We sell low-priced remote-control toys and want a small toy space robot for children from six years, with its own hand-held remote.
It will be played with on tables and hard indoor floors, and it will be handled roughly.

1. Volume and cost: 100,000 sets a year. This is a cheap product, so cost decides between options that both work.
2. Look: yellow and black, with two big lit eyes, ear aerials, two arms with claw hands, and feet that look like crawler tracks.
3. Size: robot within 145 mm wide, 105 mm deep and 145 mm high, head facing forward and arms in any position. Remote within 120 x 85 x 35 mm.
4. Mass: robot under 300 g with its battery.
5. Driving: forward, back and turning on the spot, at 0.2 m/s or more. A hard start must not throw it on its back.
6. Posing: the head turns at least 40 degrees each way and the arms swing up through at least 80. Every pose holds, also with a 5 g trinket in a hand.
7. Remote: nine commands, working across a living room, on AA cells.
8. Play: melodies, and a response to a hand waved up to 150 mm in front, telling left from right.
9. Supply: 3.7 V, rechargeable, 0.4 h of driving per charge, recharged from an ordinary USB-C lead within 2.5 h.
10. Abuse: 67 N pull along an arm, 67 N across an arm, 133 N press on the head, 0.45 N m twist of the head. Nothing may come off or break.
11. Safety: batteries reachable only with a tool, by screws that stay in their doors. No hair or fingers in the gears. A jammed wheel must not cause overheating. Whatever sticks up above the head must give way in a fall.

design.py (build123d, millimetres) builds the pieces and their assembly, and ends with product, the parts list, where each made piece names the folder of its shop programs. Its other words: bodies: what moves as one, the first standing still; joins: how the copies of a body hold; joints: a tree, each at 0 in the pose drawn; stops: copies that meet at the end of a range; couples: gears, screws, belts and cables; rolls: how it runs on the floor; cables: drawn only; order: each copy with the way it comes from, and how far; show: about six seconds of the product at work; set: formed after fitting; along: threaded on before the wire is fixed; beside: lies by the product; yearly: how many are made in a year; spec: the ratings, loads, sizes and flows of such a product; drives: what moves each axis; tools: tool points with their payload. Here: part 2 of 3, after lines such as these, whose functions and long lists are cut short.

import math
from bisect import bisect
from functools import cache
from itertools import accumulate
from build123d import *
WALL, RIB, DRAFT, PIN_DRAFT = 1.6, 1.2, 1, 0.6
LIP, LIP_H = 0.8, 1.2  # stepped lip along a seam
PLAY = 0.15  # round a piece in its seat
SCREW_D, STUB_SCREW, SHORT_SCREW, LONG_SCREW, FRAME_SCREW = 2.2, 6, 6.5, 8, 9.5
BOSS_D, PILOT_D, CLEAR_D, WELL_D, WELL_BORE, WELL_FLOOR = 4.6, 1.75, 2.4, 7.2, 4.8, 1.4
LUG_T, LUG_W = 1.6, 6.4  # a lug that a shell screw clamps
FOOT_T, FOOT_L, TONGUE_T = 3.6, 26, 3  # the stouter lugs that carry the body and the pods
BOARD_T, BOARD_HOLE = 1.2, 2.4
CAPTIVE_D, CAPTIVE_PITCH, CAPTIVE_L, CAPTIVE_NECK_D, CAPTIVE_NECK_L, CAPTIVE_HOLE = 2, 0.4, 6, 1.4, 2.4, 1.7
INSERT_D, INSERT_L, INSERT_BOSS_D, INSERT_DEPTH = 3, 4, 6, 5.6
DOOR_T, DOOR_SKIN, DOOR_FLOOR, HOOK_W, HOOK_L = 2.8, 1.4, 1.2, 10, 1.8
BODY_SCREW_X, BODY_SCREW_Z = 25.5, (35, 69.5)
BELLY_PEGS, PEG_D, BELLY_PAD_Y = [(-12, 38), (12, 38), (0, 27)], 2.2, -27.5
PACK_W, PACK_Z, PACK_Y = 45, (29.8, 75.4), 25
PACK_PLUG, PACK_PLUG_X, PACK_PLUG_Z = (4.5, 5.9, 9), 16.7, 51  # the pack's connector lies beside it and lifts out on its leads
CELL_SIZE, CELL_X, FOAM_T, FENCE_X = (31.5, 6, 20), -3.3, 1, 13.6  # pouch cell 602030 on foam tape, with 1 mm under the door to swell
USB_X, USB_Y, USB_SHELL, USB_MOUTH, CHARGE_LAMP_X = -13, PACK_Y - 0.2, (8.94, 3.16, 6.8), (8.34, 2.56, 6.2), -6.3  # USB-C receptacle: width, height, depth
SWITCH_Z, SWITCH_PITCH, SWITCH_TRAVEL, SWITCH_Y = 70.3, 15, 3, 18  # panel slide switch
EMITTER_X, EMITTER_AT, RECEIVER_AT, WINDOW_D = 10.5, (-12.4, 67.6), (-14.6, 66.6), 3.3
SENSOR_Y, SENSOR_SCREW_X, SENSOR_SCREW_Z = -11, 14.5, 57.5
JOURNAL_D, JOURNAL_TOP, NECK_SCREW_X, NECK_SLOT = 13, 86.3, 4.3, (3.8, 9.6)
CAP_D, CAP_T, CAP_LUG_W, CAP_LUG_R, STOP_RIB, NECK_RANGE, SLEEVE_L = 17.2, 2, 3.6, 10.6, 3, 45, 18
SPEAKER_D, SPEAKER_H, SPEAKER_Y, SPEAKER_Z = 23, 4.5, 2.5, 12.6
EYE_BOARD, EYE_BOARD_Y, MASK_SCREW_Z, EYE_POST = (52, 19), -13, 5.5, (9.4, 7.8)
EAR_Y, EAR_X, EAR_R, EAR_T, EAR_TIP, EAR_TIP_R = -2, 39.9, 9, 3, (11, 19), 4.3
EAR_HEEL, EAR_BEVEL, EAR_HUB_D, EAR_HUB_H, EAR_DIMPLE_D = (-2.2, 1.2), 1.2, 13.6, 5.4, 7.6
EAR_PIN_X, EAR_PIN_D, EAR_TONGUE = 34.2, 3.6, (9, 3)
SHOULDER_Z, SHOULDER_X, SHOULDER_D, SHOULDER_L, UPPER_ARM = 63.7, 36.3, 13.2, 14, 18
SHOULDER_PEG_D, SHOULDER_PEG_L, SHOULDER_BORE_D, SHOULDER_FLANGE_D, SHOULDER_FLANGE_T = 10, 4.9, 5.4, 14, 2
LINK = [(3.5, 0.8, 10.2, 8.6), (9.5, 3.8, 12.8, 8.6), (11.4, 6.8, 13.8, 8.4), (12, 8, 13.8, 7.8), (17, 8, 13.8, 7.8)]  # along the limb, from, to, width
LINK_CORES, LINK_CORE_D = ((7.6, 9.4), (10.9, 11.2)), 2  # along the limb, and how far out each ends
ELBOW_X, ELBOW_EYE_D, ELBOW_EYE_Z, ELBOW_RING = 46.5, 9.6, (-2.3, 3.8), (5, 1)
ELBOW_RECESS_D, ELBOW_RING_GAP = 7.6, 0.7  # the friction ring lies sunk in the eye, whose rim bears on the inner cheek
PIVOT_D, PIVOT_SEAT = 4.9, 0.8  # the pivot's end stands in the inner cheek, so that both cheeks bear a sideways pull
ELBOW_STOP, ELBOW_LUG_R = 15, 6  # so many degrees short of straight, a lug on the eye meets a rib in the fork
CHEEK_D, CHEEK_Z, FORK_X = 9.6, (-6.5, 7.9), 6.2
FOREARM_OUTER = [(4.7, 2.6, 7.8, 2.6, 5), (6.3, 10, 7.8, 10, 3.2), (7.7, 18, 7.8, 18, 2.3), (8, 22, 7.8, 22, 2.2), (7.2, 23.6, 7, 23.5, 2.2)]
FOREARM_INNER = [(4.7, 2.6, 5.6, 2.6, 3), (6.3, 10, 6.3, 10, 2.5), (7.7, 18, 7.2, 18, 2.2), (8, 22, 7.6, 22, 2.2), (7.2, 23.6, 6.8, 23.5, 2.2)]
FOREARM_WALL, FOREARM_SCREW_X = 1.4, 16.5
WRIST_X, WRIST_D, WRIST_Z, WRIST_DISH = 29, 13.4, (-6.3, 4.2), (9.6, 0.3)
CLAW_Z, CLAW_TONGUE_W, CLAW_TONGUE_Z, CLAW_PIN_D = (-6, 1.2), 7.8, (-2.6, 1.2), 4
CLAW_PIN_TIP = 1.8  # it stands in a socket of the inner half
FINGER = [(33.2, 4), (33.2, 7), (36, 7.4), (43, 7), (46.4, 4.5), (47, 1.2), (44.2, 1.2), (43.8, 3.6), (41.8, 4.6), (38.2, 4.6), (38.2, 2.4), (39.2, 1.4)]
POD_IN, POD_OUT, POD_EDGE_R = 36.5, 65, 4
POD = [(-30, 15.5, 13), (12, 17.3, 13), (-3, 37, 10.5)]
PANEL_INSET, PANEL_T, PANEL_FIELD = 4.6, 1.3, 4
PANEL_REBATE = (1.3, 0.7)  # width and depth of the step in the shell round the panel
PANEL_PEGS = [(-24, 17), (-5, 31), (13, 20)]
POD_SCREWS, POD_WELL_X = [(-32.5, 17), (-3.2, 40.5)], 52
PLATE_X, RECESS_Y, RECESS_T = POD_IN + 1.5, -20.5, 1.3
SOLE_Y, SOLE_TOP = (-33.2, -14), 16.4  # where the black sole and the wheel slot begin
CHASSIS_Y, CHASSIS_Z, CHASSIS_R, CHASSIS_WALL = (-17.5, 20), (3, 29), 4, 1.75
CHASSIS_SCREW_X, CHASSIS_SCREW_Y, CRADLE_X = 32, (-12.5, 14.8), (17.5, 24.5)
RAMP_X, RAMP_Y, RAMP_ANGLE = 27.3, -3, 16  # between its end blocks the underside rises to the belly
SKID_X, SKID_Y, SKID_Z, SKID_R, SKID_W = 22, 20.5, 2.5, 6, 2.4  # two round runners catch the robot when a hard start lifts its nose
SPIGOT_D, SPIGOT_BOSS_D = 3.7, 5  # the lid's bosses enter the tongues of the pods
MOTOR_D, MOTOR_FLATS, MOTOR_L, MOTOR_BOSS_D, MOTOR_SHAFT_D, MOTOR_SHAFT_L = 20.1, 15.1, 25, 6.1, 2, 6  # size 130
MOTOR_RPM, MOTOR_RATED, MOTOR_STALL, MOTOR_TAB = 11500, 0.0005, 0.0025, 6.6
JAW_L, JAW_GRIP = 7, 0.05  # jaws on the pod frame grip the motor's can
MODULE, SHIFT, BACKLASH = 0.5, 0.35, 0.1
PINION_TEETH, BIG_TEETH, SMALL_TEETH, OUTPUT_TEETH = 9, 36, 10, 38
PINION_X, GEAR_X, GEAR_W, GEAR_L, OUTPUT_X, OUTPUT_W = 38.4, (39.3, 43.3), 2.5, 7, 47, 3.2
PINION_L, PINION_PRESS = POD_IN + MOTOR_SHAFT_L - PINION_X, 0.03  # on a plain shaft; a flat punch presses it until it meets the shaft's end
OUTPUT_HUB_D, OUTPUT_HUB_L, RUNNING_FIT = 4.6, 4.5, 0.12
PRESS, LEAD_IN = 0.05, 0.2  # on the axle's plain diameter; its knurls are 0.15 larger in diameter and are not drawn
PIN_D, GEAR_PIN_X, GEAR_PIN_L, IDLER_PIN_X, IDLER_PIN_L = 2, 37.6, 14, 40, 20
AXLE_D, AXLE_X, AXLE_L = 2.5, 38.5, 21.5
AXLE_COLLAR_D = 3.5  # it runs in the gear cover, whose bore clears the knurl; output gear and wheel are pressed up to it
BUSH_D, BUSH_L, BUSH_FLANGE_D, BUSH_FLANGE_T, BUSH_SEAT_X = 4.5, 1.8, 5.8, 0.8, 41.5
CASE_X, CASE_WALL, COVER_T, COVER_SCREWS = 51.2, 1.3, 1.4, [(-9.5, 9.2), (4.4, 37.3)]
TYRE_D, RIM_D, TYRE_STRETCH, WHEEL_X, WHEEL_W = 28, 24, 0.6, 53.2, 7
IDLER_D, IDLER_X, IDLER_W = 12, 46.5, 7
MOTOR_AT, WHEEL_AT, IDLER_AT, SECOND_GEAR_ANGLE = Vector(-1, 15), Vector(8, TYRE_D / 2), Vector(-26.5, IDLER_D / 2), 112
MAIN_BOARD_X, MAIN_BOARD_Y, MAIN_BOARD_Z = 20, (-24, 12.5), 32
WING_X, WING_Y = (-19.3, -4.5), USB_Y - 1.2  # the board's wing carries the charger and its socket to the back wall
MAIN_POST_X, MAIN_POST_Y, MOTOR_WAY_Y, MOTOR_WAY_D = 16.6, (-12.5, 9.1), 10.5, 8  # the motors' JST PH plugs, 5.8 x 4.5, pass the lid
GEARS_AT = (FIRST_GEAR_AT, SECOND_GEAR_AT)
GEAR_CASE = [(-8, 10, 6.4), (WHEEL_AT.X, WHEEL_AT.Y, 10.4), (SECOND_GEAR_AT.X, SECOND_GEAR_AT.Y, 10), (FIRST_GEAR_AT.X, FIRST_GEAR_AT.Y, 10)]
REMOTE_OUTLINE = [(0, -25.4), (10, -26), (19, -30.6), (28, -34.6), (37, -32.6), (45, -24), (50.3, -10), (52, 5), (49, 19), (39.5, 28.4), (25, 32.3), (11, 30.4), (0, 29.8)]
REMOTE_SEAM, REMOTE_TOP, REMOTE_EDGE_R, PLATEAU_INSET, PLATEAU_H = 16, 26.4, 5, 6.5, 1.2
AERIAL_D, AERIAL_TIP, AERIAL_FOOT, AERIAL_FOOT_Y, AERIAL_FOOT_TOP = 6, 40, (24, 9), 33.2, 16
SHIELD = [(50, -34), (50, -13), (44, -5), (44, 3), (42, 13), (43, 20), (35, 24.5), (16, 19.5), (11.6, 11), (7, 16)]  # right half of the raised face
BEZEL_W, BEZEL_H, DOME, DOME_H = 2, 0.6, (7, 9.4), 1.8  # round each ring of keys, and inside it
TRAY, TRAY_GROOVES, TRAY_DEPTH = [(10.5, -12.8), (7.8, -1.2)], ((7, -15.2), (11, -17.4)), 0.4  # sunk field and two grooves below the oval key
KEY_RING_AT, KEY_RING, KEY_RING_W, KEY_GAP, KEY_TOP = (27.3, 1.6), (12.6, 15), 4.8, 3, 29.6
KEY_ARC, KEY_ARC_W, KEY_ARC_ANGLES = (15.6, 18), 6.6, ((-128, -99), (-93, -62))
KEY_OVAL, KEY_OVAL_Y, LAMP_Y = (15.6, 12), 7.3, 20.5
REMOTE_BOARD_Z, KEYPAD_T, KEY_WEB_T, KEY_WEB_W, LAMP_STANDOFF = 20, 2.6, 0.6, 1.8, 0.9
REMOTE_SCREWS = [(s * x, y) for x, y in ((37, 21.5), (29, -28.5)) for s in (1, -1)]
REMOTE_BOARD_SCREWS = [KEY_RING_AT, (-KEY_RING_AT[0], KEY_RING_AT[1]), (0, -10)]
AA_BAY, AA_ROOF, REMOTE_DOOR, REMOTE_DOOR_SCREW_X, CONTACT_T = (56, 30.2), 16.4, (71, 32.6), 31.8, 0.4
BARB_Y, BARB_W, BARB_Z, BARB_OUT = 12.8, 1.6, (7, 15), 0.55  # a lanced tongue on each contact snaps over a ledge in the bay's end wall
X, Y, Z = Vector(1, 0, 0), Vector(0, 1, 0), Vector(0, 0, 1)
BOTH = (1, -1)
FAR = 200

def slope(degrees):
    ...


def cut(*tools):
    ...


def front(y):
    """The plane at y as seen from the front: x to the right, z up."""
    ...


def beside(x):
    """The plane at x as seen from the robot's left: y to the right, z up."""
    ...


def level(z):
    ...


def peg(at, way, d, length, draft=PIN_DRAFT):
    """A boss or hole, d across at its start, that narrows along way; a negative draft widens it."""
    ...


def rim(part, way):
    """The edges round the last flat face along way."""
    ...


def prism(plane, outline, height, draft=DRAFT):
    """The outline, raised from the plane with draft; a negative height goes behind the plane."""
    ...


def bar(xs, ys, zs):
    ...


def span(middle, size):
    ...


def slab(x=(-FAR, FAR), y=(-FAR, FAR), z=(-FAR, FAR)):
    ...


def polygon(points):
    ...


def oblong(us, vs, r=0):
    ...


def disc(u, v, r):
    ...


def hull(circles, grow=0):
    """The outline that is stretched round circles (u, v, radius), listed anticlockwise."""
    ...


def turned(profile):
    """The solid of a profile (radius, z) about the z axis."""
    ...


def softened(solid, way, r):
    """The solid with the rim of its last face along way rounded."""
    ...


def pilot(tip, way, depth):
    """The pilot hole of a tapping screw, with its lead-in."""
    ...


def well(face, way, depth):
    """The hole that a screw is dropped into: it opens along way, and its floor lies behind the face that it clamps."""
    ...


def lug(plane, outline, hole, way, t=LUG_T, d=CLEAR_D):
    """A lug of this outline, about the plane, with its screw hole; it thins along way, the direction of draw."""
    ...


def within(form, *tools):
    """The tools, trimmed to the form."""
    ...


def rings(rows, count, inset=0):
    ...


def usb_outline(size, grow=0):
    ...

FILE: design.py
def make_left_ear():
    """x points backward, y up and z away from the head."""
    heel, bevel, hub, dimple = Vector(*EAR_HEEL), EAR_T - EAR_BEVEL, EAR_HUB_D / 2, EAR_DIMPLE_D / 2
    blade = hull([(heel.X, heel.Y, EAR_R - heel.length - 0.01), (*EAR_TIP, EAR_TIP_R)])
    with BuildPart() as ear:
        with BuildSketch():
            Circle(EAR_R)
            add(blade)
        extrude(amount=bevel)
        add([prism(level(bevel), disc(0, 0, EAR_R), EAR_BEVEL, 40), prism(level(bevel), blade, EAR_BEVEL - 0.01, 40)])
        with BuildSketch(Plane.XZ):
            Polygon((0, 1), (hub, 1), (hub, EAR_HUB_H - 1.4), (hub - 1.6, EAR_HUB_H), (dimple + 0.4, EAR_HUB_H), (dimple, EAR_HUB_H - 1.2), (0, EAR_HUB_H - 1.2), align=None)
        revolve(axis=Axis.Z)
        with BuildSketch(-Plane.XY):  # tongue
            Rectangle(*EAR_TONGUE)
        extrude(amount=EAR_X - EAR_PIN_X + EAR_PIN_D / 2 + 2, taper=PIN_DRAFT)
        with Locations(front(0)), Locations((0, EAR_PIN_X - EAR_X)):
            Hole(EAR_PIN_D / 2 + 0.05, EAR_TONGUE[1])
    return ear.part


def make_right_ear():
    with BuildPart() as ear:
        add(mirror(make_left_ear(), Plane.XZ, mode=Mode.PRIVATE))
    return ear.part


# ---------------------------------------------------------------- arms

EYE_ON_ARM = [z + ELBOW_X - SHOULDER_X for z in ELBOW_EYE_Z]
PIVOT_TIP = ELBOW_EYE_Z[0] - 0.1 - PIVOT_SEAT


def link_section(x, z0, z1, width):
    w, c = width / 2, 1
    return beside(x) * polygon([(0, z0), (w - c, z0 + 0.1), (w, z0 + c), (w, z1 - c), (w - c, z1 - 0.1), (0, z1), (c - w, z1 - 0.1), (-w, z1 - c), (-w, z0 + c), (c - w, z0 + 0.1)]).outer_wire()


def stop_sector(inner, outer):
    """The elbow's lug, or its rib. Both lie on the centre line, so that the same pieces make a left and a right arm."""
    return polygon([(r, s * r * slope(ELBOW_STOP / 2)) for r, s in ((inner, -1), (outer, -1), (outer, 1), (inner, 1))])


def upper_arm_inner_cores():
    """What is cored from the side of the body: the barrel, two holes in the link and the elbow's eye."""
    start, seat, bore = -SHOULDER_PEG_L - SHOULDER_FLANGE_T - 0.5, EYE_ON_ARM[0] + ELBOW_RING_GAP - 0.1, PIVOT_D / 2 + PLAY
    eye = turned([(0, start), (ELBOW_RECESS_D / 2 + 0.25, start), (ELBOW_RECESS_D / 2, seat), (bore, seat), (bore, EYE_ON_ARM[1] + 0.3), (0, EYE_ON_ARM[1] + 0.3)])
    holes = [peg((x, 0, end), -Z, LINK_CORE_D, end - start, -PIN_DRAFT) for x, end in LINK_CORES]
    return [peg((0, 0, start), Z, SHOULDER_BORE_D, SHOULDER_L - 2.4 - start), *holes, Pos(UPPER_ARM, 0) * eye]


def upper_arm_dimple():
    return peg((0, 0, SHOULDER_L - 0.8), Z, 7.6, 1.2, -20)


def make_upper_arm():
    r, pin, flange, end = SHOULDER_D / 2, SHOULDER_PEG_D / 2, SHOULDER_FLANGE_D / 2, -SHOULDER_PEG_L - SHOULDER_FLANGE_T
    with BuildPart() as arm:
        with BuildSketch(Plane.XZ):
            Polygon((0, end), (SHOULDER_BORE_D / 2, end), (flange, end + 0.3), (flange, -SHOULDER_PEG_L - 0.1), (pin, -SHOULDER_PEG_L), (pin, 0), (r, 0.15),
                    (r, SHOULDER_L - 1.2), (r - 1.2, SHOULDER_L), (0, SHOULDER_L), align=None)
        revolve(axis=Axis.Z)
        add(Solid.make_loft([link_section(*row) for row in LINK], ruled=True))
        add(prism(level(EYE_ON_ARM[0] + 0.1), Pos(UPPER_ARM, 0) * stop_sector(ELBOW_EYE_D / 2 - 0.5, ELBOW_LUG_R), EYE_ON_ARM[1] - EYE_ON_ARM[0] - 0.2, 0))
        add(peg((UPPER_ARM, 0, EYE_ON_ARM[0]), Z, ELBOW_EYE_D, EYE_ON_ARM[1] - EYE_ON_ARM[0], 0))
        cut(*upper_arm_inner_cores(), upper_arm_dimple())
    return arm.part


@cache
def forearm_form(way, inset=0):
    """The outer (way 1) or inner (way -1) half of the forearm's cone."""
    half = Plane((0, 0, 0), x_dir=-Y, z_dir=X) * Solid.make_loft(rings(FOREARM_OUTER if way > 0 else FOREARM_INNER, 7 if inset else 12, inset))
    return half if way > 0 else half.mirror(Plane.XY)


def fork_gap(way):
    """Room for the upper arm's eye between the two cheeks."""
    return prism(level(-way), oblong((-20, FORK_X + 0.05), (-20, 20)), ELBOW_EYE_Z[way > 0] + 1.1 * way)


def claw_slot():
    return bar((WRIST_X + 2, WRIST_X + WRIST_D / 2 + 1), span(0, CLAW_TONGUE_W + PLAY), (CLAW_TONGUE_Z[0] - 0.05, CLAW_TONGUE_Z[1] + 0.05))


def forearm_half(way):
    k = way > 0
    with BuildPart() as half:
        add(forearm_form(way) & slab(z=(0, way * FAR)))
        add(softened(peg((0, 0, 0), Z * way, CHEEK_D, abs(CHEEK_Z[k]), DRAFT), Z * way, 0.5))
        add(softened(peg((WRIST_X, 0, 0), Z * way, WRIST_D, abs(WRIST_Z[k]), DRAFT), Z * way, 1.8 if k else 0.8))
        add(Solid.make_cone(6.7, 6.4, 3.2, Plane((FOREARM_OUTER[-1][1] - 0.6, 0, 0), z_dir=X)) & slab(z=(0, WRIST_Z[k] - 0.3 * way)))  # cuff
        cut(forearm_form(way, FOREARM_WALL) & slab(x=(FORK_X + FOREARM_WALL, FAR)))
        cut(peg((WRIST_X, 0, -way), Z * way, WRIST_D - 2 * FOREARM_WALL, abs(WRIST_Z[k]) + 1 - FOREARM_WALL, DRAFT), fork_gap(way), claw_slot())
        add(prism(level(0), stop_sector(ELBOW_EYE_D / 2 + PLAY, FORK_X + 0.5), ELBOW_EYE_Z[k] + 0.4 * way, 0))
    return half.part


def make_outer_forearm():
    tip = (0, 0, PIVOT_TIP)
    with BuildPart() as half:
        add(forearm_half(1))
        # the elbow's pivot, a screw boss and the pin that holds the claw
        add(peg(tip, Z, PIVOT_D, ELBOW_EYE_Z[1] - PIVOT_TIP + 0.5, -PIN_DRAFT))
        add(within(forearm_form(1, 0.7), peg((FOREARM_SCREW_X, 0, 0), Z, BOSS_D, 9, -PIN_DRAFT)))
        add(peg((WRIST_X + 1, 0, WRIST_Z[1] - 1), -Z, CLAW_PIN_D + 1.4, WRIST_Z[1] - 1 - CLAW_TONGUE_Z[1]))
        add(peg((WRIST_X + 1, 0, CLAW_TONGUE_Z[1]), -Z, CLAW_PIN_D, CLAW_TONGUE_Z[1] - CLAW_TONGUE_Z[0] + CLAW_PIN_TIP))
        cut(peg((WRIST_X + 1, 0, -5), Z, CLAW_PIN_D - 2.1, 5 + WRIST_Z[1] - FOREARM_WALL))
        cut(pilot(tip, Z, 9), pilot((FOREARM_SCREW_X, 0, 0), Z, 6.2))
    return half.part


def make_inner_forearm():
    with BuildPart() as half:
        add(forearm_half(-1))
        add(within(forearm_form(-1, 0.7), peg((FOREARM_SCREW_X, 0, 0), -Z, WELL_D, 9, -PIN_DRAFT)))
        socket = (WRIST_X + 1, 0, CLAW_TONGUE_Z[0] - 0.1)
        add(peg(socket, -Z, CLAW_PIN_D + 2.2, socket[2] - WRIST_Z[0] - 1, -PIN_DRAFT))
        cut(peg(socket, -Z, CLAW_PIN_D + 0.1, socket[2] - WRIST_Z[0] - FOREARM_WALL))
        cut(well((FOREARM_SCREW_X, 0, 0), -Z, 9), well((0, 0, PIVOT_TIP), -Z, 5), peg((0, 0, PIVOT_TIP), Z, PIVOT_D + 0.1, PIVOT_SEAT + 0.1, -3))
        cut(peg((WRIST_X, 0, WRIST_Z[0] + WRIST_DISH[1]), -Z, WRIST_DISH[0], 1, -30))
    return half.part


def make_claw():
    parting = CLAW_TONGUE_Z[0]
    corners = [Vector(*p) for p in FINGER + [(x, -y) for x, y in FINGER[::-1]]]
    inward = [(b - a).normalized().rotate(Axis.Z, -90) for a, b in zip(corners, corners[1:] + corners[:1])]
    layer = lambda z, by: Wire.make_polygon([p + (m + n) * (by / (1 + m.dot(n))) + Z * z for p, m, n in zip(corners, inward[-1:] + inward, inward)])
    with BuildPart() as claw:
        add(Solid.make_loft([layer(CLAW_Z[0], 0.55), layer(CLAW_Z[0] + 0.8, 0.08), layer(parting, 0), layer(CLAW_Z[1] - 0.8, 0.04), layer(CLAW_Z[1], 0.55)], ruled=True))
        cut(peg((WRIST_X, 0, parting), Z, WRIST_D + 0.2, 5, -DRAFT), peg((WRIST_X, 0, parting), -Z, WRIST_D + 0.2, 6, -DRAFT))
        add(prism(level(parting), oblong((WRIST_X - CLAW_PIN_D / 2 - 0.9, WRIST_X + WRIST_D / 2 + 1), span(0, CLAW_TONGUE_W)), CLAW_TONGUE_Z[1] - parting, PIN_DRAFT))
        with Locations((WRIST_X + 1, 0, CLAW_TONGUE_Z[1])):
            Hole((CLAW_PIN_D + PLAY) / 2)
    return claw.part


# ---------------------------------------------------------------- pods


def at_x(x, spot):
    """The point at x over a spot (y, z) of the side view."""
    y, z = tuple(spot)[:2]
    return Vector(x, y, z)


def pod_form(inset=0, start=POD_IN):
    deep = POD_OUT - inset - (PANEL_T + 0.1 if inset else 0)
    return softened(prism(beside(start), hull(POD, (POD_IN - start) * slope(DRAFT) - inset), deep - start), X, POD_EDGE_R - 1.3 * inset)


def sole_openings(grow=0):
    """The shell is open underneath: in steps for the black sole, the idler and the wheel."""
    start, (y0, y1) = POD_IN - 1, SOLE_Y
    steps = [((y0, y1 + 1), 8, IDLER_X - 0.3), ((y0 + 0.2, 2 * IDLER_AT.X - y0 - 0.4), 7.9, IDLER_X + IDLER_W + 0.3),
             ((y1, 40), SOLE_TOP, CASE_X + COVER_T + 0.1), ((WHEEL_AT.X - 12.4, 39), SOLE_TOP - 0.2, WHEEL_X + WHEEL_W + 0.7)]
    return [prism(beside(start), oblong((a - grow, b + grow), (-5, top + grow)), x + grow - start, PIN_DRAFT) for (a, b), top, x in steps]


def make_left_pod_shell():
    wall_x = POD_OUT - PANEL_T - WALL
    with BuildPart() as shell:
        add(pod_form())
        cut(pod_form(WALL, POD_IN - 1), *sole_openings())
        cut(prism(beside(POD_OUT - PANEL_T - 0.1), hull(POD, PLAY - PANEL_INSET), 2, 0))
        cut(prism(beside(POD_OUT - PANEL_REBATE[1]), hull(POD, PANEL_REBATE[0] - PANEL_INSET), 2, 0))
        # bosses for the frame's screws and the idler's pin
        add([peg(at_x(POD_WELL_X, spot), X, BOSS_D, wall_x - POD_WELL_X + 0.5, -PIN_DRAFT) for spot in POD_SCREWS])
        cut(*(pilot(at_x(POD_WELL_X, spot), X, wall_x - POD_WELL_X) for spot in POD_SCREWS))
        add(within(pod_form(WALL / 2), peg(at_x(IDLER_X + IDLER_W + 0.3, IDLER_AT), X, BOSS_D, 9.5, -PIN_DRAFT)))
        cut(peg(at_x(IDLER_X + IDLER_W, IDLER_AT), X, PIN_D + 0.16, IDLER_PIN_X + IDLER_PIN_L + 0.2 - IDLER_X - IDLER_W))
        cut(*(peg(at_x(wall_x - 1, spot), X, PEG_D + 0.2, 4, 0) for spot in PANEL_PEGS))
    return shell.part


def make_left_side_panel():
    seat = POD_OUT - PANEL_T - 0.1
    with BuildPart() as panel:
        with BuildSketch(beside(seat)):
            add(hull(POD, -PANEL_INSET))
        extrude(amount=PANEL_T, taper=DRAFT)
        fillet(rim(panel, X), 0.4)
        cut(prism(beside(seat + PANEL_T + 0.1), hull(POD, -PANEL_INSET - PANEL_FIELD), -0.4, 30))
        add([peg(at_x(seat, spot), -X, PEG_D, WALL + 0.4) for spot in PANEL_PEGS])
    return panel.part


def chassis_screws():
    return [(s * CHASSIS_SCREW_X, y) for s in BOTH for y in CHASSIS_SCREW_Y]


def tab(root, tip, middle, w=LUG_W):
    return polygon([(root, middle - w / 2), (tip, middle - w / 2 + 0.12), (tip, middle + w / 2 - 0.12), (root, middle + w / 2)])


def nose(inset, end):
    """The front of the pod's outline, where the frame's face is set back."""
    return hull(POD, -WALL - PLAY - inset) & oblong((-FAR, end), (0, FAR))


def motor_jaws():
    """A saddle over the can, which clocks it by its flats, and two fingers under it."""
    sleeve = prism(beside(POD_IN), motor_outline(RIB), -JAW_L, PIN_DRAFT) - prism(beside(POD_IN), motor_outline(-JAW_GRIP), -JAW_L - 1, -PIN_DRAFT)
    saddle = oblong(span(MOTOR_AT.X, MOTOR_D), (MOTOR_AT.Y + 4, CHASSIS_Z[1]))
    fingers = [oblong((MOTOR_AT.X + s * 5, MOTOR_AT.X + s * 7.4), (0, MOTOR_AT.Y - 4)) for s in BOTH]
    return within(sleeve, *(prism(beside(POD_IN), outline, -JAW_L - 1, PIN_DRAFT) for outline in (saddle, *fingers)))


def make_left_pod_frame():
    tip_x = IDLER_X - 0.3
    with BuildPart() as frame:
        add(prism(beside(POD_IN), hull(POD, -WALL - PLAY), PLATE_X - POD_IN))
        add(prism(beside(PLATE_X - 0.2), nose(0.05, RECESS_Y + 1.5), RECESS_T + 0.2))
        # the sole closes the shell's opening
        band = pod_form() - prism(beside(CASE_X + 1), hull(POD, -WALL - 0.1), POD_IN - CASE_X - 2, PIN_DRAFT)
        steps = sole_openings(-PLAY)
        add(within(band, steps[0], steps[2] & slab(x=(0, CASE_X))))
        # gear case
        add(prism(beside(POD_IN), hull(GEAR_CASE, CASE_WALL + 0.15), CASE_X - POD_IN, PIN_DRAFT))
        cut(prism(beside(CASE_X + 1), hull(GEAR_CASE, 0.15), PLATE_X - CASE_X - 1, PIN_DRAFT))
        add([peg(at_x(CASE_X, spot), -X, BOSS_D, CASE_X - PLATE_X + 0.5, -PIN_DRAFT) for spot in COVER_SCREWS])
        cut(*(pilot(at_x(CASE_X, spot), -X, CASE_X - PLATE_X) for spot in COVER_SCREWS))
        add([peg(at_x(x - 0.2, spot), -X, 3.8, x - PLATE_X + 0.2, -PIN_DRAFT) for x, spot in zip(GEAR_X, GEARS_AT)])
        cut(*(peg(at_x(GEAR_PIN_X, spot), X, PIN_D, 8, -PIN_DRAFT) for spot in GEARS_AT))
        add(peg(at_x(BUSH_SEAT_X, WHEEL_AT), -X, BUSH_D + 2.6, BUSH_SEAT_X - PLATE_X + 0.5, -PIN_DRAFT))
        cut(peg(at_x(BUSH_SEAT_X, WHEEL_AT), -X, BUSH_D, BUSH_L + 0.2, 0), peg(at_x(BUSH_SEAT_X, WHEEL_AT), -X, BUSH_D - 0.4, BUSH_SEAT_X - PLATE_X))
        cut(peg(at_x(POD_IN - 1, MOTOR_AT), X, MOTOR_BOSS_D + 0.1, 4, 0))
        # the idler's pin and the slot that its rim runs in
        cut(peg(at_x(tip_x, IDLER_AT), X, IDLER_D + 1, 10, 0))
        add(peg(at_x(tip_x, IDLER_AT), -X, BOSS_D, tip_x - PLATE_X + 0.5, -PIN_DRAFT))
        cut(peg(at_x(IDLER_PIN_X, IDLER_AT), X, PIN_D, 10, -PIN_DRAFT))
        add([peg(at_x(POD_WELL_X, spot), -X, WELL_D - 0.2, POD_WELL_X - PLATE_X + 0.5, -PIN_DRAFT) for spot in POD_SCREWS])
        cut(*(well(at_x(POD_WELL_X, spot), -X, POD_WELL_X - POD_IN + 1) for spot in POD_SCREWS))
        cut(prism(beside(POD_IN), nose(1.4, RECESS_Y), RECESS_T))
        # tongues that the cross member's screws clamp
        add([lug(level(MOTOR_AT.Y), tab(POD_IN, CHASSIS_SCREW_X - WELL_D / 2, y), (CHASSIS_SCREW_X, y), -X, TONGUE_T, SPIGOT_D + 0.1) for y in CHASSIS_SCREW_Y])
        add(motor_jaws())
    return frame.part


def make_left_gear_cover():
    with BuildPart() as cover:
        with BuildSketch(beside(CASE_X)):
            add(hull(GEAR_CASE, CASE_WALL))
            with Locations(*COVER_SCREWS):
                Circle(BOSS_D / 2 + 0.1)
        extrude(amount=COVER_T)
        add([peg(at_x(x + GEAR_L + 0.2, spot), X, 4, CASE_X - x - GEAR_L + 0.2, -PIN_DRAFT) for x, spot in zip(GEAR_X, GEARS_AT)])
        add(peg(at_x(OUTPUT_X + OUTPUT_W + 0.2, WHEEL_AT), X, AXLE_COLLAR_D + 3, WHEEL_X - OUTPUT_X - OUTPUT_W - 0.4, 0))
        cut(*(peg(at_x(GEAR_PIN_X + GEAR_PIN_L + 0.2, spot), -X, PIN_D + 0.02, 8, -PIN_DRAFT) for spot in GEARS_AT))
        with Locations(Plane(at_x(OUTPUT_X + OUTPUT_W + 0.2, WHEEL_AT), z_dir=-X)):
            CounterSinkHole((AXLE_COLLAR_D + RUNNING_FIT) / 2, (AXLE_COLLAR_D + RUNNING_FIT) / 2 + LEAD_IN, counter_sink_angle=60)
        with Locations(beside(CASE_X + COVER_T)), Locations(*COVER_SCREWS):
            Hole(CLEAR_D / 2)
    return cover.part


def other_side(piece):
    with BuildPart() as mirrored:
        add(piece.mirror(Plane.YZ))
    return mirrored.part


def make_right_pod_shell():
    return other_side(make_left_pod_shell())


def make_right_side_panel():
    return other_side(make_left_side_panel())


def make_right_pod_frame():
    return other_side(make_left_pod_frame())


def make_right_gear_cover():
    return other_side(make_left_gear_cover())


# ---------------------------------------------------------------- cross member


def chassis_form(way, inset=0, reach=POD_IN):
    """The lid (way 1) or the tub (way -1), from the seam at the height of the motors."""
    start = MOTOR_AT.Y - way * (LIP_H + 0.2) * bool(inset)
    form = prism(level(start), oblong((-reach, reach), (CHASSIS_Y[0] + inset, CHASSIS_Y[1] - inset)), CHASSIS_Z[way > 0] - way * inset - start, PIN_DRAFT)
    form = form.fillet(CHASSIS_R - inset, form.edges().filter_by(Axis.X).group_by(Axis.Z)[-1 if way > 0 else 0])
    ramp = Plane((0, RAMP_Y, CHASSIS_Z[0] + inset), x_dir=X, z_dir=Z.rotate(Axis.X, -RAMP_ANGLE)).offset(-8)
    return form if way > 0 else form - prism(ramp, oblong(span(0, 2 * (RAMP_X + inset)), (-30, 10)), 8)


def motor_outline(grow=0):
    return disc(MOTOR_AT.X, MOTOR_AT.Y, MOTOR_D / 2 + grow) & oblong(span(MOTOR_AT.X, MOTOR_FLATS + 2 * grow), (0, 40))


def chassis_lips(grow=0):
    edges = (CHASSIS_Y[0] + LIP - grow, CHASSIS_Y[0] + CHASSIS_WALL + 2 * grow), (CHASSIS_Y[1] - LIP + grow, CHASSIS_Y[1] - CHASSIS_WALL - 2 * grow)
    return [bar(span(0, 2 * (CHASSIS_SCREW_X - WELL_D / 2 - 1 + grow)), ys, (MOTOR_AT.Y - 0.5, MOTOR_AT.Y + LIP_H + grow)) for ys in edges]


def chassis_half(way):
    """The wall, and the ribs that cradle each motor by its flats and stop its end cap."""
    core, floor, stop_x = chassis_form(way, CHASSIS_WALL / 2), CHASSIS_Z[way > 0] - way, POD_IN - MOTOR_L - 0.05
    with BuildPart() as half:
        add(chassis_form(way))
        cut(chassis_form(way, CHASSIS_WALL, POD_IN + 5))
        add(within(core, *(prism(level(floor), oblong(span(s * x, RIB + 0.1), span(MOTOR_AT.X, MOTOR_FLATS + 5)), MOTOR_AT.Y + way * 2 - floor, PIN_DRAFT) for s in BOTH for x in CRADLE_X)))
        add(within(core, *(prism(level(floor), oblong((s * stop_x, s * (stop_x - 1.6)), span(MOTOR_AT.X + t * 5.6, 3)), MOTOR_AT.Y + way * 2 - floor, PIN_DRAFT) for s in BOTH for t in BOTH)))
        cut(*(prism(beside(s * (stop_x + 1)), motor_outline(0.05), s * MOTOR_L, 0) for s in BOTH))
    return half.part


def make_chassis_tub():
    faces = [(x, y, MOTOR_AT.Y - TONGUE_T / 2) for x, y in chassis_screws()]
    with BuildPart() as tub:
        add(chassis_half(-1))
        add(chassis_lips())
        runner = hull([(WHEEL_AT.X, CHASSIS_Z[0] + 3.2, 3), (SKID_Y, SKID_Z + SKID_R, SKID_R), (SKID_Y + 0.3, MOTOR_AT.Y + SKID_R, SKID_R)])
        skids = within(prism(beside(-FAR / 2), runner, FAR, 0), *(prism(level(MOTOR_AT.Y), oblong(span(s * SKID_X, SKID_W), (0, 2 * SKID_Y)), -MOTOR_AT.Y, PIN_DRAFT) for s in BOTH))
        add([skid - chassis_form(-1, CHASSIS_WALL / 2) for skid in skids])
        add(within(chassis_form(-1, CHASSIS_WALL / 2), *(peg(face, -Z, WELL_D, 12, -PIN_DRAFT) for face in faces)))
        add(within(chassis_form(-1, CHASSIS_WALL / 2), *(prism(level(z), oblong(span(x, 4), (y, y * 1.5)), -12, 0) for x, y, z in faces)))
        cut(*(well(face, -Z, 13) for face in faces))
    return tub.part


def main_posts():
    return [(s * MAIN_POST_X, y, MAIN_BOARD_Z) for s, y in zip(BOTH + BOTH, MAIN_POST_Y + MAIN_POST_Y[::-1])]


def make_chassis_lid():
    tips, top = [(x, y, MOTOR_AT.Y + TONGUE_T / 2) for x, y in chassis_screws()], CHASSIS_Z[1]
    with BuildPart() as lid:
        add(chassis_half(1))
        cut(*chassis_lips(0.1))
        add(within(chassis_form(1, CHASSIS_WALL / 2), *(peg(tip, Z, SPIGOT_BOSS_D, 14, -PIN_DRAFT) for tip in tips)))
        add(within(chassis_form(1, CHASSIS_WALL / 2), *(prism(level(z), oblong(span(x, 2 * RIB), (y, y * 1.5)), 14, -PIN_DRAFT) for x, y, z in tips)))
        add([softened(peg(tip, -Z, SPIGOT_D, TONGUE_T - 0.4), -Z, 0.3) for tip in tips])
        cut(*(pilot((x, y, z - TONGUE_T + 0.4), Z, 12) for x, y, z in tips))
        # posts of the main board, lugs for the body screws and the way of the motor leads
        add([peg(tip, -Z, BOSS_D, MAIN_BOARD_Z - top + 0.5, -PIN_DRAFT) for tip in main_posts()])
        add([peg((x, y, top - 1), -Z, BOSS_D - 0.6, top + 6.2 - z) for x, y, z in main_posts()])
        cut(*(pilot(tip, -Z, 6.2) for tip in main_posts()))
        upright = Plane((0, 0, 0), x_dir=Z, z_dir=Y)
        add([lug(upright, tab(top, BODY_SCREW_Z[0] + LUG_W / 2, s * (BODY_SCREW_X - 0.8), LUG_W + 1.6), (BODY_SCREW_Z[0], s * BODY_SCREW_X), Z, FOOT_T) for s in BOTH])
        add([prism(level(top), oblong(span(s * (BODY_SCREW_X - 1), LUG_W + 0.8), span(0, FOOT_L), 1), CHASSIS_WALL, 10) for s in BOTH])  # the lugs' feet
        cut(peg((0, MOTOR_WAY_Y, top - 3), Z, MOTOR_WAY_D, 4, 0))
    return lid.part


# ---------------------------------------------------------------- gears and wheels


@cache
def gear_outline(teeth, shift):
    """Involute teeth of 20 degrees, the first of them on +x."""
    pitch, angle = MODULE * teeth / 2, math.radians(20)
    base, tip, root = pitch * math.cos(angle), pitch + MODULE * (1 + shift), pitch - MODULE * (1.25 - shift)
    involute = lambda a: math.tan(a) - a
    half = lambda r: (MODULE * (math.pi / 2 + 2 * shift * math.tan(angle)) - BACKLASH / 2) / (2 * pitch) + involute(angle) - involute(math.acos(min(base / r, 1)))
    spot = lambda r, a: Vector(r * math.cos(a), r * math.sin(a))
    foot, step, edges = max(base, root), 2 * math.pi / teeth, []
    for k in range(teeth):
        for s in BOTH:
            edges.append(Edge.make_three_point_arc(*(spot(r, k * step + s * half(r)) for r in (foot, (foot + tip) / 2, tip))))
            if root < base:
                edges.append(Edge.make_line(*(spot(r, k * step + s * half(foot)) for r in (root, foot))))
        edges.append(Edge.make_line(*(spot(tip, k * step + s * half(tip)) for s in BOTH)))
        edges.append(Edge.make_line(spot(root, k * step + half(foot)), spot(root, (k + 1) * step - half(foot))))
    face = Face(Wire(edges))
    return face if face.normal_at().Z > 0 else -face


def make_pinion():
    with BuildPart() as pinion:
        with BuildSketch():
            add(gear_outline(PINION_TEETH, SHIFT))
        extrude(amount=PINION_L)
        with Locations(-Plane.XY):
            CounterSinkHole((MOTOR_SHAFT_D - PINION_PRESS) / 2, MOTOR_SHAFT_D / 2 + LEAD_IN, counter_sink_angle=60)
    return pinion.part


def make_compound_gear():
    with BuildPart() as gear:
        with BuildSketch():
            add(gear_outline(BIG_TEETH, -SHIFT))
        extrude(amount=GEAR_W)
        with BuildSketch(Plane.XZ):  # web
            Polygon((3.3, GEAR_W + 0.1), (3.4, GEAR_W - 0.9), (6.9, GEAR_W - 0.9), (7, GEAR_W + 0.1), align=None)
        revolve(axis=Axis.Z, mode=Mode.SUBTRACT)
        with BuildSketch():
            add(gear_outline(SMALL_TEETH, SHIFT))
        extrude(amount=GEAR_L)
        Hole((PIN_D + RUNNING_FIT) / 2)
    return gear.part


def make_output_gear():
    with BuildPart() as gear:
        with BuildSketch():
            add(gear_outline(OUTPUT_TEETH, -SHIFT))
        extrude(amount=OUTPUT_W)
        with BuildSketch(Plane.XZ):  # web
            Polygon((2.9, OUTPUT_W + 0.1), (3, OUTPUT_W - 1.5), (7.3, OUTPUT_W - 1.5), (7.4, OUTPUT_W + 0.1), align=None)
        revolve(axis=Axis.Z, mode=Mode.SUBTRACT)
        with BuildSketch(-Plane.XY):
            Circle(OUTPUT_HUB_D / 2)
        extrude(amount=OUTPUT_HUB_L, taper=PIN_DRAFT)
        with Locations((0, 0, OUTPUT_W)):
            CounterSinkHole((AXLE_D - PRESS) / 2, (AXLE_D - PRESS) / 2 + LEAD_IN, counter_sink_angle=60)
    return gear.part


KNURLS = [(GEAR_X[1] - AXLE_X, OUTPUT_X + OUTPUT_W - AXLE_X - 0.5), (WHEEL_X - AXLE_X + 0.5, AXLE_L - 0.8)]  # under the output gear and the wheel


def axle_profile():
    r, collar, start, end, edge = AXLE_D / 2, AXLE_COLLAR_D / 2, OUTPUT_X + OUTPUT_W - AXLE_X, WHEEL_X - AXLE_X, 0.3
    return [(0, 0), (r - edge, 0), (r, edge), (r, start), (collar, start), (collar, end), (r, end), (r, AXLE_L - edge), (r - edge, AXLE_L), (0, AXLE_L)]


def make_drive_axle():
    with BuildPart() as axle:
        with BuildSketch(Plane.XZ):
            Polygon(*axle_profile(), align=None)
        revolve(axis=Axis.Z)
    return axle.part

def make_axle_bush():
    bore, seat = (AXLE_D + RUNNING_FIT) / 2, (BUSH_D - PLAY) / 2
    with BuildPart() as bush:
        with BuildSketch(Plane.XZ):
            Polygon((bore, BUSH_L), (bore, 0.2 - BUSH_FLANGE_T), (bore + 0.2, -BUSH_FLANGE_T), (BUSH_FLANGE_D / 2, -BUSH_FLANGE_T), (BUSH_FLANGE_D / 2, 0), (seat, 0), (seat, BUSH_L - 0.3), (seat - 0.15, BUSH_L), align=None)
        revolve(axis=Axis.Z)
    return bush.part


def make_wheel():
    r, hub, web = RIM_D / 2, AXLE_D / 2 + 1.6, 2.6
    with BuildPart() as wheel:
        with BuildSketch(Plane.XZ):
            bore = (AXLE_D - PRESS) / 2
            Polygon((bore + LEAD_IN, 0), (hub, 0), (hub + 0.05, web), (r - 1.55, web), (r - 1.5, 0), (r - 0.05, 0), (r, web), (r + 0.7, web + 0.3), (r + 0.7, WHEEL_W - web - 0.3), (r, WHEEL_W - web), (r - 0.05, WHEEL_W),
                    (r - 1.5, WHEEL_W), (r - 1.55, WHEEL_W - web), (hub + 0.05, WHEEL_W - web), (hub, WHEEL_W), (bore, WHEEL_W), (bore, 0.3), align=None)
        revolve(axis=Axis.Z)
    return wheel.part


def make_tyre():
    r, web = (RIM_D - TYRE_STRETCH) / 2, 2.6  # the bore is drawn as moulded and the tread as fitted
    with BuildPart() as tyre:
        with BuildSketch(Plane.XZ) as section:
            Polygon((r - 0.05, 0), (TYRE_D / 2, 0), (TYRE_D / 2, WHEEL_W), (r - 0.05, WHEEL_W), (r, WHEEL_W - web), (r + 0.7, WHEEL_W - web - 0.3), (r + 0.7, web + 0.3), (r, web), align=None)
            fillet(section.vertices().group_by(Axis.X)[-1], 0.8)
        revolve(axis=Axis.Z)
    return tyre.part


def make_idler():
    r, bore, web = IDLER_D / 2, PIN_D / 2 + 0.1, 2.7
    with BuildPart() as idler:
        with BuildSketch(Plane.XZ):
            with BuildLine():
                Polyline((r - 0.4, 0.3), (r - 1.7, 0.3), (r - 1.8, web), (bore + 1.3, web), (bore + 1.2, 0), (bore, 0),
                         (bore, IDLER_W), (bore + 1.2, IDLER_W), (bore + 1.3, IDLER_W - web), (r - 1.8, IDLER_W - web), (r - 1.7, IDLER_W - 0.3), (r - 0.4, IDLER_W - 0.3))
                ThreePointArc((r - 0.4, 0.3), (r, IDLER_W / 2), (r - 0.4, IDLER_W - 0.3))
            make_face()
        revolve(axis=Axis.Z)
    return idler.part


# ---------------------------------------------------------------- boards


def board(outline, holes):
    with BuildPart() as laminate:
        with BuildSketch():
            add(polygon(outline))
            with Locations(*holes):
                Circle(BOARD_HOLE / 2, mode=Mode.SUBTRACT)
        extrude(amount=BOARD_T)
    return laminate.part


def both_sides(points):
    return points + [(-x, y) for x, y in points[::-1]]


MAIN_OUTLINE = [(MAIN_BOARD_X, MAIN_BOARD_Y[0]), (MAIN_BOARD_X, MAIN_BOARD_Y[1]), (-WING_X[1], MAIN_BOARD_Y[1]), (3, MOTOR_WAY_Y - 3), (-3, MOTOR_WAY_Y - 3), (WING_X[1], MAIN_BOARD_Y[1]),
                (WING_X[1], WING_Y), (WING_X[0], WING_Y), (-MAIN_BOARD_X, MAIN_BOARD_Y[1]), (-MAIN_BOARD_X, MAIN_BOARD_Y[0])]
MAIN_HOLES = [tip[:2] for tip in main_posts()]
EYE_OUTLINE = both_sides([(EYE_BOARD[0] / 2, -EYE_BOARD[1] / 2), (EYE_BOARD[0] / 2, EYE_BOARD[1] / 2)])
EYE_HOLES = [(0, s * MASK_SCREW_Z) for s in BOTH]
SENSOR_OUTLINE = both_sides([(18, -4), (18, 3.5), (13.6, 7), (13.6, 12.4)])  # its origin lies between its screws
SENSOR_HOLES = [(s * SENSOR_SCREW_X, 0) for s in BOTH]


def make_main_board():
    return board(MAIN_OUTLINE, MAIN_HOLES)


def make_eye_board():
    return board(EYE_OUTLINE, EYE_HOLES)


def make_sensor_board():
    return board(SENSOR_OUTLINE, SENSOR_HOLES)


# ---------------------------------------------------------------- bought parts


def make_screw(length):
    with BuildPart() as screw:
        with BuildSketch(Plane.XZ):
            Polygon((0, -length), (0.2, -length), (SCREW_D / 2, 1.76 - length), (SCREW_D / 2, 0), (2.1, 0), (2.1, 1.06), (1.4, 1.83), (0, 1.83), align=None)
        revolve(axis=Axis.Z)
        with BuildSketch(level(1.83)):
            Rectangle(2.2, 0.5)
            Rectangle(0.5, 2.2)
        extrude(amount=-1, mode=Mode.SUBTRACT)
    return screw.part


def make_captive_screw():
    r, neck = CAPTIVE_D / 2, CAPTIVE_NECK_D / 2
    with BuildPart() as screw:
        with BuildSketch(Plane.XZ):
            Polygon((0, -CAPTIVE_L), (r - 0.25, -CAPTIVE_L), (r, 0.25 - CAPTIVE_L), (r, -CAPTIVE_NECK_L), (neck, -CAPTIVE_NECK_L), (neck, 0), (2, 0), (2, 0.8), (1.2, 1.6), (0, 1.6), align=None)
        revolve(axis=Axis.Z)
        with BuildSketch(level(1.6)):
            Rectangle(2, 0.5)
            Rectangle(0.5, 2)
        extrude(amount=-1, mode=Mode.SUBTRACT)
    return screw.part


def make_insert():
    with BuildPart() as insert:
        Cylinder(INSERT_D / 2, INSERT_L, align=(Align.CENTER, Align.CENTER, Align.MAX))
        Hole(CAPTIVE_D / 2)
    return insert.part


def make_pin(length):
    with BuildPart() as pin:
        Cylinder(PIN_D / 2, length, align=(Align.CENTER, Align.CENTER, Align.MIN))
        chamfer(pin.edges().filter_by(GeomType.CIRCLE), 0.2)
    return pin.part


def make_ring(bore, cord):
    with BuildPart() as ring:
        Torus((bore + cord) / 2, cord / 2)
    return ring.part


def make_motor():
    """Its flats face x, and the shaft points to +z."""
    with BuildPart() as motor:
        with BuildSketch():
            Circle(MOTOR_D / 2)
            Rectangle(MOTOR_FLATS, MOTOR_D, mode=Mode.INTERSECT)
        extrude(amount=5 - MOTOR_L)
        fillet(motor.faces().sort_by(Axis.Z)[-1].edges(), 0.9)
        with BuildSketch(level(5 - MOTOR_L)):  # end cap
            Circle(MOTOR_D / 2 - 0.5)
            Rectangle(MOTOR_FLATS - 1, MOTOR_D, mode=Mode.INTERSECT)
        extrude(amount=-5)
        add([peg((0, 0, 0), Z, MOTOR_BOSS_D, 1.6, 0), peg((0, 0, -MOTOR_L), -Z, MOTOR_BOSS_D, 1.5, 0)])
        add([bar((-1, 1), span(s * MOTOR_TAB, 0.4), (-MOTOR_L - 3, -MOTOR_L)) for s in BOTH])  # terminals
        cut(peg((0, 0, -2.6), Z, MOTOR_SHAFT_D + 0.04, 5, 0))
    return motor.part


def make_motor_shaft():
    with BuildPart() as shaft:
        add(peg((0, 0, -2.5), Z, MOTOR_SHAFT_D, MOTOR_SHAFT_L + 2.5, 0))
        chamfer(shaft.edges().group_by(Axis.Z)[-1], 0.2)
    return shaft.part


def make_speaker():
    r = SPEAKER_D / 2
    with BuildPart() as speaker:
        with BuildSketch(Plane.XZ):
            Polygon((0, -SPEAKER_H), (6, -SPEAKER_H), (6, -2.6), (r - 2.5, -2.6), (r, -1.6), (r, 0), (r - 1.6, 0), (r - 1.6, -0.4), (4, -1.1), (0, -0.5), align=None)
        revolve(axis=Axis.Z)
        add(bar((-4, 4), (r - 2.6, 6.4), (-3.1, -2.5)))  # solder pads
    return speaker.part


def make_led(standoff=0.2):
    """A 3 mm lamp or sensor on the two leads that hold it off its board."""
    with BuildPart() as led:
        with BuildSketch(Plane.XZ):
            with BuildLine():
                Polyline((1.5, 3.66), (1.5, 1), (1.9, 1), (1.9, 0), (0, 0), (0, 5.16))
                TangentArc((0, 5.16), (1.5, 3.66), tangent=(1, 0))
            make_face()
        revolve(axis=Axis.Z)
        add([bar(span(s * 1.27, 0.5), span(0, 0.5), (-standoff, 0)) for s in BOTH])
    return led.part


def make_pack():
    with BuildPart() as pack:
        Box(*CELL_SIZE, align=(Align.CENTER, Align.MIN, Align.CENTER))
        fillet(pack.edges().filter_by(Axis.X), 1.5)
    return pack.part


def make_pack_pad():
    with BuildPart() as pad:
        Box(CELL_SIZE[0] - 6, FOAM_T, CELL_SIZE[2] - 4, align=(Align.CENTER, Align.MIN, Align.CENTER))
    return pad.part


def make_neck_sleeve():
    """It keeps the five leads from chafing, and lies flattened in the neck's slot."""
    with BuildPart() as sleeve:
        with BuildSketch():
            SlotOverall(NECK_SLOT[1] - 1.6, NECK_SLOT[0] - 0.5, rotation=90)
            offset(amount=-0.25, mode=Mode.SUBTRACT)
        extrude(amount=SLEEVE_L)
    return sleeve.part


def make_socket(ways, series):
    """A socket with its keyed plug in it."""
    pitch, beyond, width, bare, plugged = series
    length = (ways - 1) * pitch + beyond
    with BuildPart() as socket:
        add([bar(span(0, length), span(0, width), (0, bare)), bar(span(0, length - 0.6), span(0, 0.8 * width), (bare, plugged))])
        cut(bar(span(0, length - beyond + 0.3), (0.42 * width, width), (0.4 * bare, bare)))  # keyway
    return socket.part


def make_pack_connector():
    """Socket and plug, in line along z."""
    with BuildPart() as connector:
        Box(*PACK_PLUG, align=(Align.CENTER, Align.MIN, Align.CENTER))
        chamfer(connector.edges().filter_by(Axis.Z), 0.4)
    return connector.part


def make_charge_socket():
    """It stands on z = 0, with its mouth on y = 0."""
    mouth = Plane((0, 0, USB_SHELL[1] / 2), x_dir=X, z_dir=-Y)
    with BuildPart() as socket:
        with BuildSketch(mouth):
            add(usb_outline(USB_SHELL))
        extrude(amount=USB_SHELL[2])
        with BuildSketch(mouth):
            add(usb_outline(USB_MOUTH))
        extrude(amount=USB_MOUTH[2], mode=Mode.SUBTRACT)
        with BuildSketch(mouth.offset(1.5)):  # tongue
            Rectangle(6.69, 0.7)
        extrude(amount=USB_MOUTH[2] - 1.5)
    return socket.part


def make_switch_body():
    """Its mounting plate bears on y = 0."""
    with BuildPart() as body:
        add([bar(span(0, SWITCH_PITCH + 4.6), (-0.5, 0), span(0, 5.8)), bar(span(0, 10.4), (-4, 0), span(0, 5.8))])
        add([bar(span(k * 3, 0.5), (-6.4, -4), span(0, 1.8)) for k in (-1, 0, 1)])  # terminals
        cut(bar(span(0, 3 + SWITCH_TRAVEL), (-2.5, 1), span(0, 3.1)), *(peg((s * SWITCH_PITCH / 2, -1, 0), Y, CLEAR_D, 2, 0) for s in BOTH))
    return body.part


def make_switch_lever():
    with BuildPart() as lever:
        add(bar(span(0, 3), (-2.45, PACK_Y - SWITCH_Y + 1.5), span(0, 3)))
        chamfer(lever.edges().group_by(Axis.Y)[-1], 0.3)
    return lever.part


# ---------------------------------------------------------------- remote


def remote_outline(inset, z=0):
    points = [Vector(*p) for p in REMOTE_OUTLINE + [(-x, y) for x, y in REMOTE_OUTLINE[-2:0:-1]]]
    inward = [(b - a).normalized().rotate(Axis.Z, 90) for a, b in zip(points[-1:] + points, points[1:] + points[:1])]
    knots = [0, *accumulate((b - a).length for a, b in zip(points, points[1:] + points[:1]))]
    return Wire([Edge.make_spline([p + n * inset + Z * z for p, n in zip(points, inward)], periodic=True, parameters=knots)])


@cache
def remote_form(way, inset=0):
    """The top (way 1) or bottom (way -1) shell from the seam: a drafted wall and a round edge."""
    end, r = (REMOTE_TOP if way > 0 else 0) - way * inset, REMOTE_EDGE_R - inset
    lean = lambda z: inset + (z - REMOTE_SEAM) * way * slope(DRAFT)
    bend = end - way * r
    edge = [remote_outline(lean(bend) + r * (1 - math.cos(a)), bend + way * r * math.sin(a)) for a in (k * math.pi / 12 for k in range(7))]
    seam = REMOTE_SEAM - way * (LIP_H + 0.2) * bool(inset)
    wall = [remote_outline(lean(seam), seam), edge[0]]
    return Solid(Shell([Face(wall[0]), *Shell.make_loft(wall, ruled=True).faces(), *Shell.make_loft(edge).faces(), Face(edge[-1])])).fix()


def aerial(way):
    outline = polygon(both_sides([(AERIAL_FOOT[0] / 2, AERIAL_FOOT_Y - 6), (AERIAL_FOOT_TOP / 2, AERIAL_FOOT_Y)]))
    foot = softened(prism(level(REMOTE_SEAM), outline.fillet_2d(2, outline.vertices()), way * AERIAL_FOOT[1] / 2), Z * way, 1.5)
    stub = softened(peg((0, AERIAL_FOOT_Y - 1, REMOTE_SEAM), Y, AERIAL_D, AERIAL_TIP - AERIAL_FOOT_Y + 1, 0), Y, 0.8)
    return [foot, stub & slab(z=(REMOTE_SEAM, way * FAR))]


def oval(size, more):
    """Four arcs, flatter at the sides than at the ends."""
    (a, b), r = size, size[0] - 2
    big = ((b - r) ** 2 + a**2 - r**2) / (2 * (a - r))
    p = Vector(0, b - r) + Vector(big - a, b - r).normalized() * (r + more)
    arcs = [((p.X, -p.Y), (a + more, 0), (p.X, p.Y)), ((p.X, p.Y), (0, b + more), (-p.X, p.Y)), ((-p.X, p.Y), (-a - more, 0), (-p.X, -p.Y)), ((-p.X, -p.Y), (0, -b - more), (p.X, -p.Y))]
    return Face(Wire([Edge.make_three_point_arc(*arc) for arc in arcs]))


def keys(grow=0):
    """The outlines of the nine keys, each with the place of its switch."""
    def rounded(key, r):
        face = key.faces()[0]
        return face.fillet_2d(r + grow, [v for edge in face.edges().filter_by(GeomType.LINE) for v in edge.vertices()])

    band = lambda size, inner, outer: oval(size, outer + grow) - oval(size, inner - grow)
    along = lambda size, more, a: Vector(1, 0).rotate(Axis.Z, a) / math.hypot(math.cos(math.radians(a)) / (size[0] + more), math.sin(math.radians(a)) / (size[1] + more))
    half = lambda a, gap: oblong((-40, 40), (gap - grow, 40)).rotate(Axis.Z, a - 90)
    found = [(oblong(span(0, KEY_OVAL[0] + 2 * grow), span(KEY_OVAL_Y, KEY_OVAL[1] + 2 * grow), 5.5 + grow), Vector(0, KEY_OVAL_Y))]
    for s, turns in ((-1, (90, 270)), (1, (0, 180))):
        centre = Vector(s * KEY_RING_AT[0], KEY_RING_AT[1])
        found += [(Pos(centre) * rounded(band(KEY_RING, -KEY_RING_W, 0) & half(a, KEY_GAP / 2), 0.8), centre + along(KEY_RING, -KEY_RING_W / 2, a)) for a in turns]
        for a, b in KEY_ARC_ANGLES if s > 0 else [(180 - b, 180 - a) for a, b in KEY_ARC_ANGLES]:
            found.append((Pos(centre) * rounded(band(KEY_ARC, 0, KEY_ARC_W) & half(a + 90, 0) & half(b - 90, 0), 1.5), centre + along(KEY_ARC, KEY_ARC_W / 2, (a + b) / 2)))
    return found


def plateau(inset=0):
    """The raised face: it follows the outline below, and is notched round the lamp and at both sides."""
    foot, rise = REMOTE_TOP - inset - 0.2, PLATEAU_H + 0.2
    corners = [Vector(*p) for p in both_sides(SHIELD)]
    inward = [(b - a).normalized().rotate(Axis.Z, 90) for a, b in zip(corners, corners[1:] + corners[:1])]
    layer = lambda z, by: Wire.make_polygon([p + (m + n) * (by / (1 + m.dot(n))) + Z * z for p, m, n in zip(corners, inward[-1:] + inward, inward)])
    shield = Solid.make_loft([layer(foot - 0.2, inset - 1.2), layer(foot + rise + 0.2, inset + 0.2)], ruled=True)
    return Solid.make_loft([remote_outline(PLATEAU_INSET + inset - 1.2, foot), remote_outline(PLATEAU_INSET + inset + rise - 1, foot + rise)], ruled=True) & shield


def domes(sunk_by=0):
    """The oval swell inside each ring of keys."""
    (a, b), face = DOME, REMOTE_TOP + PLATEAU_H - sunk_by
    r = (a**2 + DOME_H**2) / (2 * DOME_H)
    half = Face(Wire([Edge.make_ellipse(r * b / a, r, Plane((0, 0, 0), x_dir=Y, z_dir=X), 180, 360), Edge.make_line(Y * r * b / a, Y * -r * b / a)]))
    swell = Pos(0, 0, face + DOME_H - r) * Solid.revolve(half, 360, Axis.Y) & slab(z=(face - 0.1, FAR))
    return [Pos(s * KEY_RING_AT[0], KEY_RING_AT[1]) * swell for s in BOTH]


def remote_lip(inset, height):
    """Along both ends of the seam."""
    return within(remote_form(-1, inset), *(slab(x=(s * 42, s * 60), y=(-14 - height, 12 + height), z=(REMOTE_SEAM - 0.5, REMOTE_SEAM + height)) for s in BOTH))


def make_remote_top():
    face, keypad_top = REMOTE_TOP + PLATEAU_H, REMOTE_BOARD_Z + BOARD_T + KEYPAD_T
    posts, tips = [(x, y, REMOTE_BOARD_Z + BOARD_T) for x, y in REMOTE_BOARD_SCREWS], [(x, y, REMOTE_SEAM) for x, y in REMOTE_SCREWS]
    with BuildPart() as top:
        add([remote_form(1), plateau(), *aerial(1)])
        add([prism(level(face - 0.1), Pos(s * KEY_RING_AT[0], KEY_RING_AT[1]) * oval(KEY_RING, BEZEL_W), BEZEL_H + 0.1, 45) for s in BOTH])
        cut(*(prism(level(face), Pos(s * KEY_RING_AT[0], KEY_RING_AT[1]) * oval(KEY_RING, -KEY_RING_W + 0.5), 1, 0) for s in BOTH))
        add(domes())
        cut(*(prism(level(face + 0.1), outline, -TRAY_DEPTH - 0.1, 20) for outline in (polygon(both_sides(TRAY)), *(oblong(span(0, w), span(y, 1.2)) for w, y in TRAY_GROOVES))))
        cut(remote_form(1, WALL), plateau(WALL), *domes(WALL), *remote_lip(LIP - 0.05, LIP_H + 0.15))
        cut(*(prism(level(keypad_top), outline, 8, 0) for outline, _ in keys(0.25)), peg((0, LAMP_Y, keypad_top), Z, WINDOW_D, 8, 0))
        # bosses, whose shoulders hold the keypad on the board
        add([peg(tip, Z, BOSS_D, keypad_top - tip[2], -PIN_DRAFT) for tip in posts])
        add([peg((x, y, keypad_top), Z, BOSS_D + 1.2, face - 1 - keypad_top + DOME_H * bool(x), -PIN_DRAFT) for x, y, _ in posts])
        add(within(remote_form(1, 0.4), *(peg(tip, Z, BOSS_D, 11, -PIN_DRAFT) for tip in tips)))
        cut(*(pilot(tip, Z, 7 if tip[0] else 5.3) for tip in posts), *(pilot(tip, Z, 8.4) for tip in tips))
    return top.part


def remote_door_outline(grow=0):
    return oblong(span(0, REMOTE_DOOR[0] + 2 * grow), span(0, REMOTE_DOOR[1] + 2 * grow), 3 + grow)


def aa_bay(grow=0):
    return prism(level(DOOR_T - 1), oblong(span(0, AA_BAY[0] + 2 * grow), span(0, AA_BAY[1] + 2 * grow)), AA_ROOF + grow - DOOR_T + 1, PIN_DRAFT)


CONTACT_X, CONTACT_Y = AA_BAY[0] / 2 - 0.2, (2, AA_BAY[1] / 2 - 0.25)
REMOTE_DOOR_EDGE = Plane((-REMOTE_DOOR[0] / 2, 0, 0), x_dir=Y, z_dir=-Z)


def barb_windows():
    """Slots in the bay's end walls, open toward the board; the contacts' barbs stand on their sills."""
    return [prism(level(BARB_Z[0] - 0.1), oblong((s * CONTACT_X, s * (CONTACT_X + 2)), span(t * BARB_Y, BARB_W + 0.5)), AA_ROOF + 2 - BARB_Z[0], -PIN_DRAFT) for s in BOTH for t in BOTH]
